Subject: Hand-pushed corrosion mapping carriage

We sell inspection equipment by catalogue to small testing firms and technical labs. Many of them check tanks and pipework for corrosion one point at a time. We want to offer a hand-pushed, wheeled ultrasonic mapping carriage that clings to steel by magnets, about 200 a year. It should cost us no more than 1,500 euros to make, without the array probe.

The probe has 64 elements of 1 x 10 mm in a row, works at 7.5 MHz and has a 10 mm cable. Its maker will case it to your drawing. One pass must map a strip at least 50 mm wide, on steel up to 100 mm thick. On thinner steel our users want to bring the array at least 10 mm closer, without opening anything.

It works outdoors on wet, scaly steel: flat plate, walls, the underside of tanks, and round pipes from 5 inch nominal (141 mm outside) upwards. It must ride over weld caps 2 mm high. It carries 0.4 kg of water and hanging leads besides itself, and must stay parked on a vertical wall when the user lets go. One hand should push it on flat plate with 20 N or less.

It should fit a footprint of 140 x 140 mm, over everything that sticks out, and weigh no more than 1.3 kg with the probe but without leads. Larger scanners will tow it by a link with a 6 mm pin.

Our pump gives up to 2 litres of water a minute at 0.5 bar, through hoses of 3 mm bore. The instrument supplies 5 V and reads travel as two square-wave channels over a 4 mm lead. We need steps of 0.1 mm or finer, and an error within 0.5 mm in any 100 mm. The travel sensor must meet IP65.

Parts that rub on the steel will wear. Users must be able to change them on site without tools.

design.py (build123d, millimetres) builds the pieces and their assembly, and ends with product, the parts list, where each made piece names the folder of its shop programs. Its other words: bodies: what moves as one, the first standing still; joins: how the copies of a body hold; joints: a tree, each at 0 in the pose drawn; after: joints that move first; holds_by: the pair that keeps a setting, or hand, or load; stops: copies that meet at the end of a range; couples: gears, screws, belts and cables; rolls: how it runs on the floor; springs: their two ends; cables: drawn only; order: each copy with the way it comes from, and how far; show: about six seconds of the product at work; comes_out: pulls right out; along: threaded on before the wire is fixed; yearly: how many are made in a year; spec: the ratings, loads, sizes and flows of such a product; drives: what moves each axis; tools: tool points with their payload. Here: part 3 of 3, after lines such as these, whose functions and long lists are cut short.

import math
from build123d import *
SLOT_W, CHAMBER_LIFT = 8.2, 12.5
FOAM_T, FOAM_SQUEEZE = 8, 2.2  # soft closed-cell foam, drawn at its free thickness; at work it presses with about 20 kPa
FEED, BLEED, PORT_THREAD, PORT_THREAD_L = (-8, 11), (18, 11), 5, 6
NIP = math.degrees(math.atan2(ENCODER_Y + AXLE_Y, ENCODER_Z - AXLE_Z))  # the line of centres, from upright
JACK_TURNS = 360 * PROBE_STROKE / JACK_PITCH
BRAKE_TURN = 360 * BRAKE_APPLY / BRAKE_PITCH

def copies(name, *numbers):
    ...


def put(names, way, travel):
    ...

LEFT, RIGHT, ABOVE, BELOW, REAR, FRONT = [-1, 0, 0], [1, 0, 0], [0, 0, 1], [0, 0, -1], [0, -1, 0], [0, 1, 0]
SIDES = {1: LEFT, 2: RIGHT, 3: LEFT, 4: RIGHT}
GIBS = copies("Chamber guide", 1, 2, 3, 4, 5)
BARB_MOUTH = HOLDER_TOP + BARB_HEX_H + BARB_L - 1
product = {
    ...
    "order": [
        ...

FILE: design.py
        {"group": "spindle", "steps": [
            {"put": ["Encoder shaft-1"]},
            put(["Encoder bearing outer ring-1", "Encoder bearing inner ring-1"], LEFT, 25),
            put(["Encoder bearing outer ring-2", "Encoder bearing inner ring-2"], RIGHT, 12),
            put("Encoder magnet-1", RIGHT, 8)]},
        {"group": "encoder", "steps": [
            {"put": ["Encoder housing-1"]}, put("@spindle", LEFT, 25), put("Bearing screw-1", LEFT, 20), put("Encoder wheel-1", LEFT, 15),
            put("Encoder set screw-1", BELOW, 12), put("Encoder board-1", RIGHT, 15), put("Board screw-1", RIGHT, 20),
            put("Lead seal-1", ABOVE, 12), put("Cable collar-1", ABOVE, 14), put("Lead sleeve-1", ABOVE, 15),
            put("Encoder gasket-1", RIGHT, 10), put("Encoder cover-1", RIGHT, 10),
            put(copies("Cover screw", 1, 2, 3, 4), RIGHT, 15)]},
        {"group": "block", "steps": [
            {"put": ["Rear block-1"]}, put("Spring washer-1", ABOVE, 10), put("Brake spring-1", ABOVE, 15), put("Brake screw-1", ABOVE, 40),
            put("Brake collar-1", BELOW, 20), put("Collar pin-1", FRONT, 25), put("Brake pad-1", BELOW, 20), put("Pad pin-1", FRONT, 25),
            put("@encoder", BELOW, 40), put(copies("Encoder screw", 1, 2), REAR, 25)]},
        put("@block", ABOVE, 45),
        put(copies("Block screw", 1, 2), BELOW, 40),
        {"group": "front block", "steps": [
            {"put": ["Front block-1"]}, put("Spring washer-2", ABOVE, 10), put("Brake spring-2", ABOVE, 15), put("Brake screw-2", ABOVE, 40),
            put("Brake collar-2", BELOW, 20), put("Collar pin-2", REAR, 25), put("Brake pad-2", BELOW, 20), put("Pad pin-2", REAR, 25)]},
        put("@front block", FRONT, 40),
        put(copies("Front block screw", 1, 2), FRONT, 25),
        {"group": "collar", "steps": [{"put": ["Drive collar-1"]}, put("Drive tyre-1", LEFT, 8), put("Collar set screw-1", ABOVE, 12)]},
        put("@collar", [0, -math.sin(math.radians(NIP)), -math.cos(math.radians(NIP))], 25),
        put("Axle-1", LEFT, 100),
        put("Axle-2", LEFT, 100),
        put(copies("Drive pin", *SIDES), BELOW, 20),
        # A pole tester shows north outward on wheels 2 and 4, which go on the right, and south outward on 1 and 3.
        # Each glued wheel has its band ground true on an arbor before it goes on; that has no step of its own
        *[step for n, side in SIDES.items() for step in (
            {"group": f"wheel {n}", "steps": [{"put": [f"Wheel hub-{n}"]}, *[put(f"{p}-{n}", side, 18) for p in ("Inner pole disc", "Wheel magnet", "Wheel band", "Outer pole disc")]]},
            put(f"@wheel {n}", side, 25), put(f"Wheel washer-{n}", side, 10), put(f"Wheel screw-{n}", side, 15))],
        {"group": "array", "steps": [{"put": ["Array probe-1", "Probe boot-1"]}, put("Probe seal-1", BELOW, 10)]},
        {"group": "holder", "steps": [
            {"put": ["Probe holder-1"]}, put("Holder seal-1", BELOW, 10), put(copies("Hose barb", 1, 2), ABOVE, 12), put("@array", ABOVE, 25),
            put(copies("Probe screw", 1, 2, 3, 4), ABOVE, 15), put("Vent seal-1", ABOVE, 8), put("Vent screw-1", ABOVE, 12), put("Jack screw-1", ABOVE, 25)]},
        {"group": "chamber", "steps": [
            {"put": ["Water chamber-1"]}, put(GIBS[:2], REAR, 5), put(GIBS[2:4], LEFT, 5), put(GIBS[4], RIGHT, 5),
            put("Gasket plate-1", BELOW, 10), put(copies("Plate screw", 1, 2, 3, 4), BELOW, 12),
            put("@holder", ABOVE, 30), put("Jack yoke-1", REAR, 15), put(copies("Yoke screw", 1, 2), ABOVE, 18)]},
        put("@chamber", ABOVE, 65),
        *[put([f"Gib screw-{n}", f"Gib screw tip-{n}"], FRONT, 10) for n in (1, 2)],
        put("Knob screw-1", LEFT, 20),
        put("Knob guide-1", LEFT, 28),
        put("Side knob-1", LEFT, 20),
        {"group": "ski", "steps": [{"put": ["Wear plate-1"]}, put("Foam gasket-1", ABOVE, 12)]},
        put("@ski", BELOW, 12),
    ],
    "show": [
        {"move": {"side knob": 180, "vent": 360}, "seconds": 0.3},
        {"move": {"chamber height": FOAM_SQUEEZE, "foam squeeze": -FOAM_SQUEEZE}, "seconds": 0.2},
        {"move": {"chamber height": CHAMBER_LIFT}, "seconds": 0.4},
        {"move": {"probe jack": JACK_TURNS}, "seconds": 1.0},
        {"move": {"chamber height": FOAM_SQUEEZE}, "seconds": 0.4},
        {"move": {"chamber height": 0, "foam squeeze": 0}, "seconds": 0.2},
        {"move": {"side knob": 0, "vent": 0}, "seconds": 0.3},
        {"move": {"roll": 120}, "seconds": 1.7},
        {"move": {"roll": 20}, "seconds": 1.3},
        {"move": {"brake": BRAKE_TURN, "pad swivel": -BRAKE_TURN, "front brake": BRAKE_TURN, "front pad swivel": -BRAKE_TURN}, "seconds": 0.7},
    ],
    "spec": {
        "grams": 1160,  # added up from the volumes: 1065 g of carriage and 95 g of probe
        "volts": 5,
        "ip": 65,  # of the encoder
        # the pump's pressure at the feed; the chamber itself stands at 0.2 bar at most, when the ski lifts
        "flows": [{"of": "water", "bar": 0.5, "in": [*FEED, BARB_MOUTH], "out": [0, 0, 1], "bore": 2},
                  {"of": "water", "bar": 0.2, "in": [*FEED, BARB_MOUTH], "out": [*BLEED, BARB_MOUTH], "bore": 1}],
    },
}
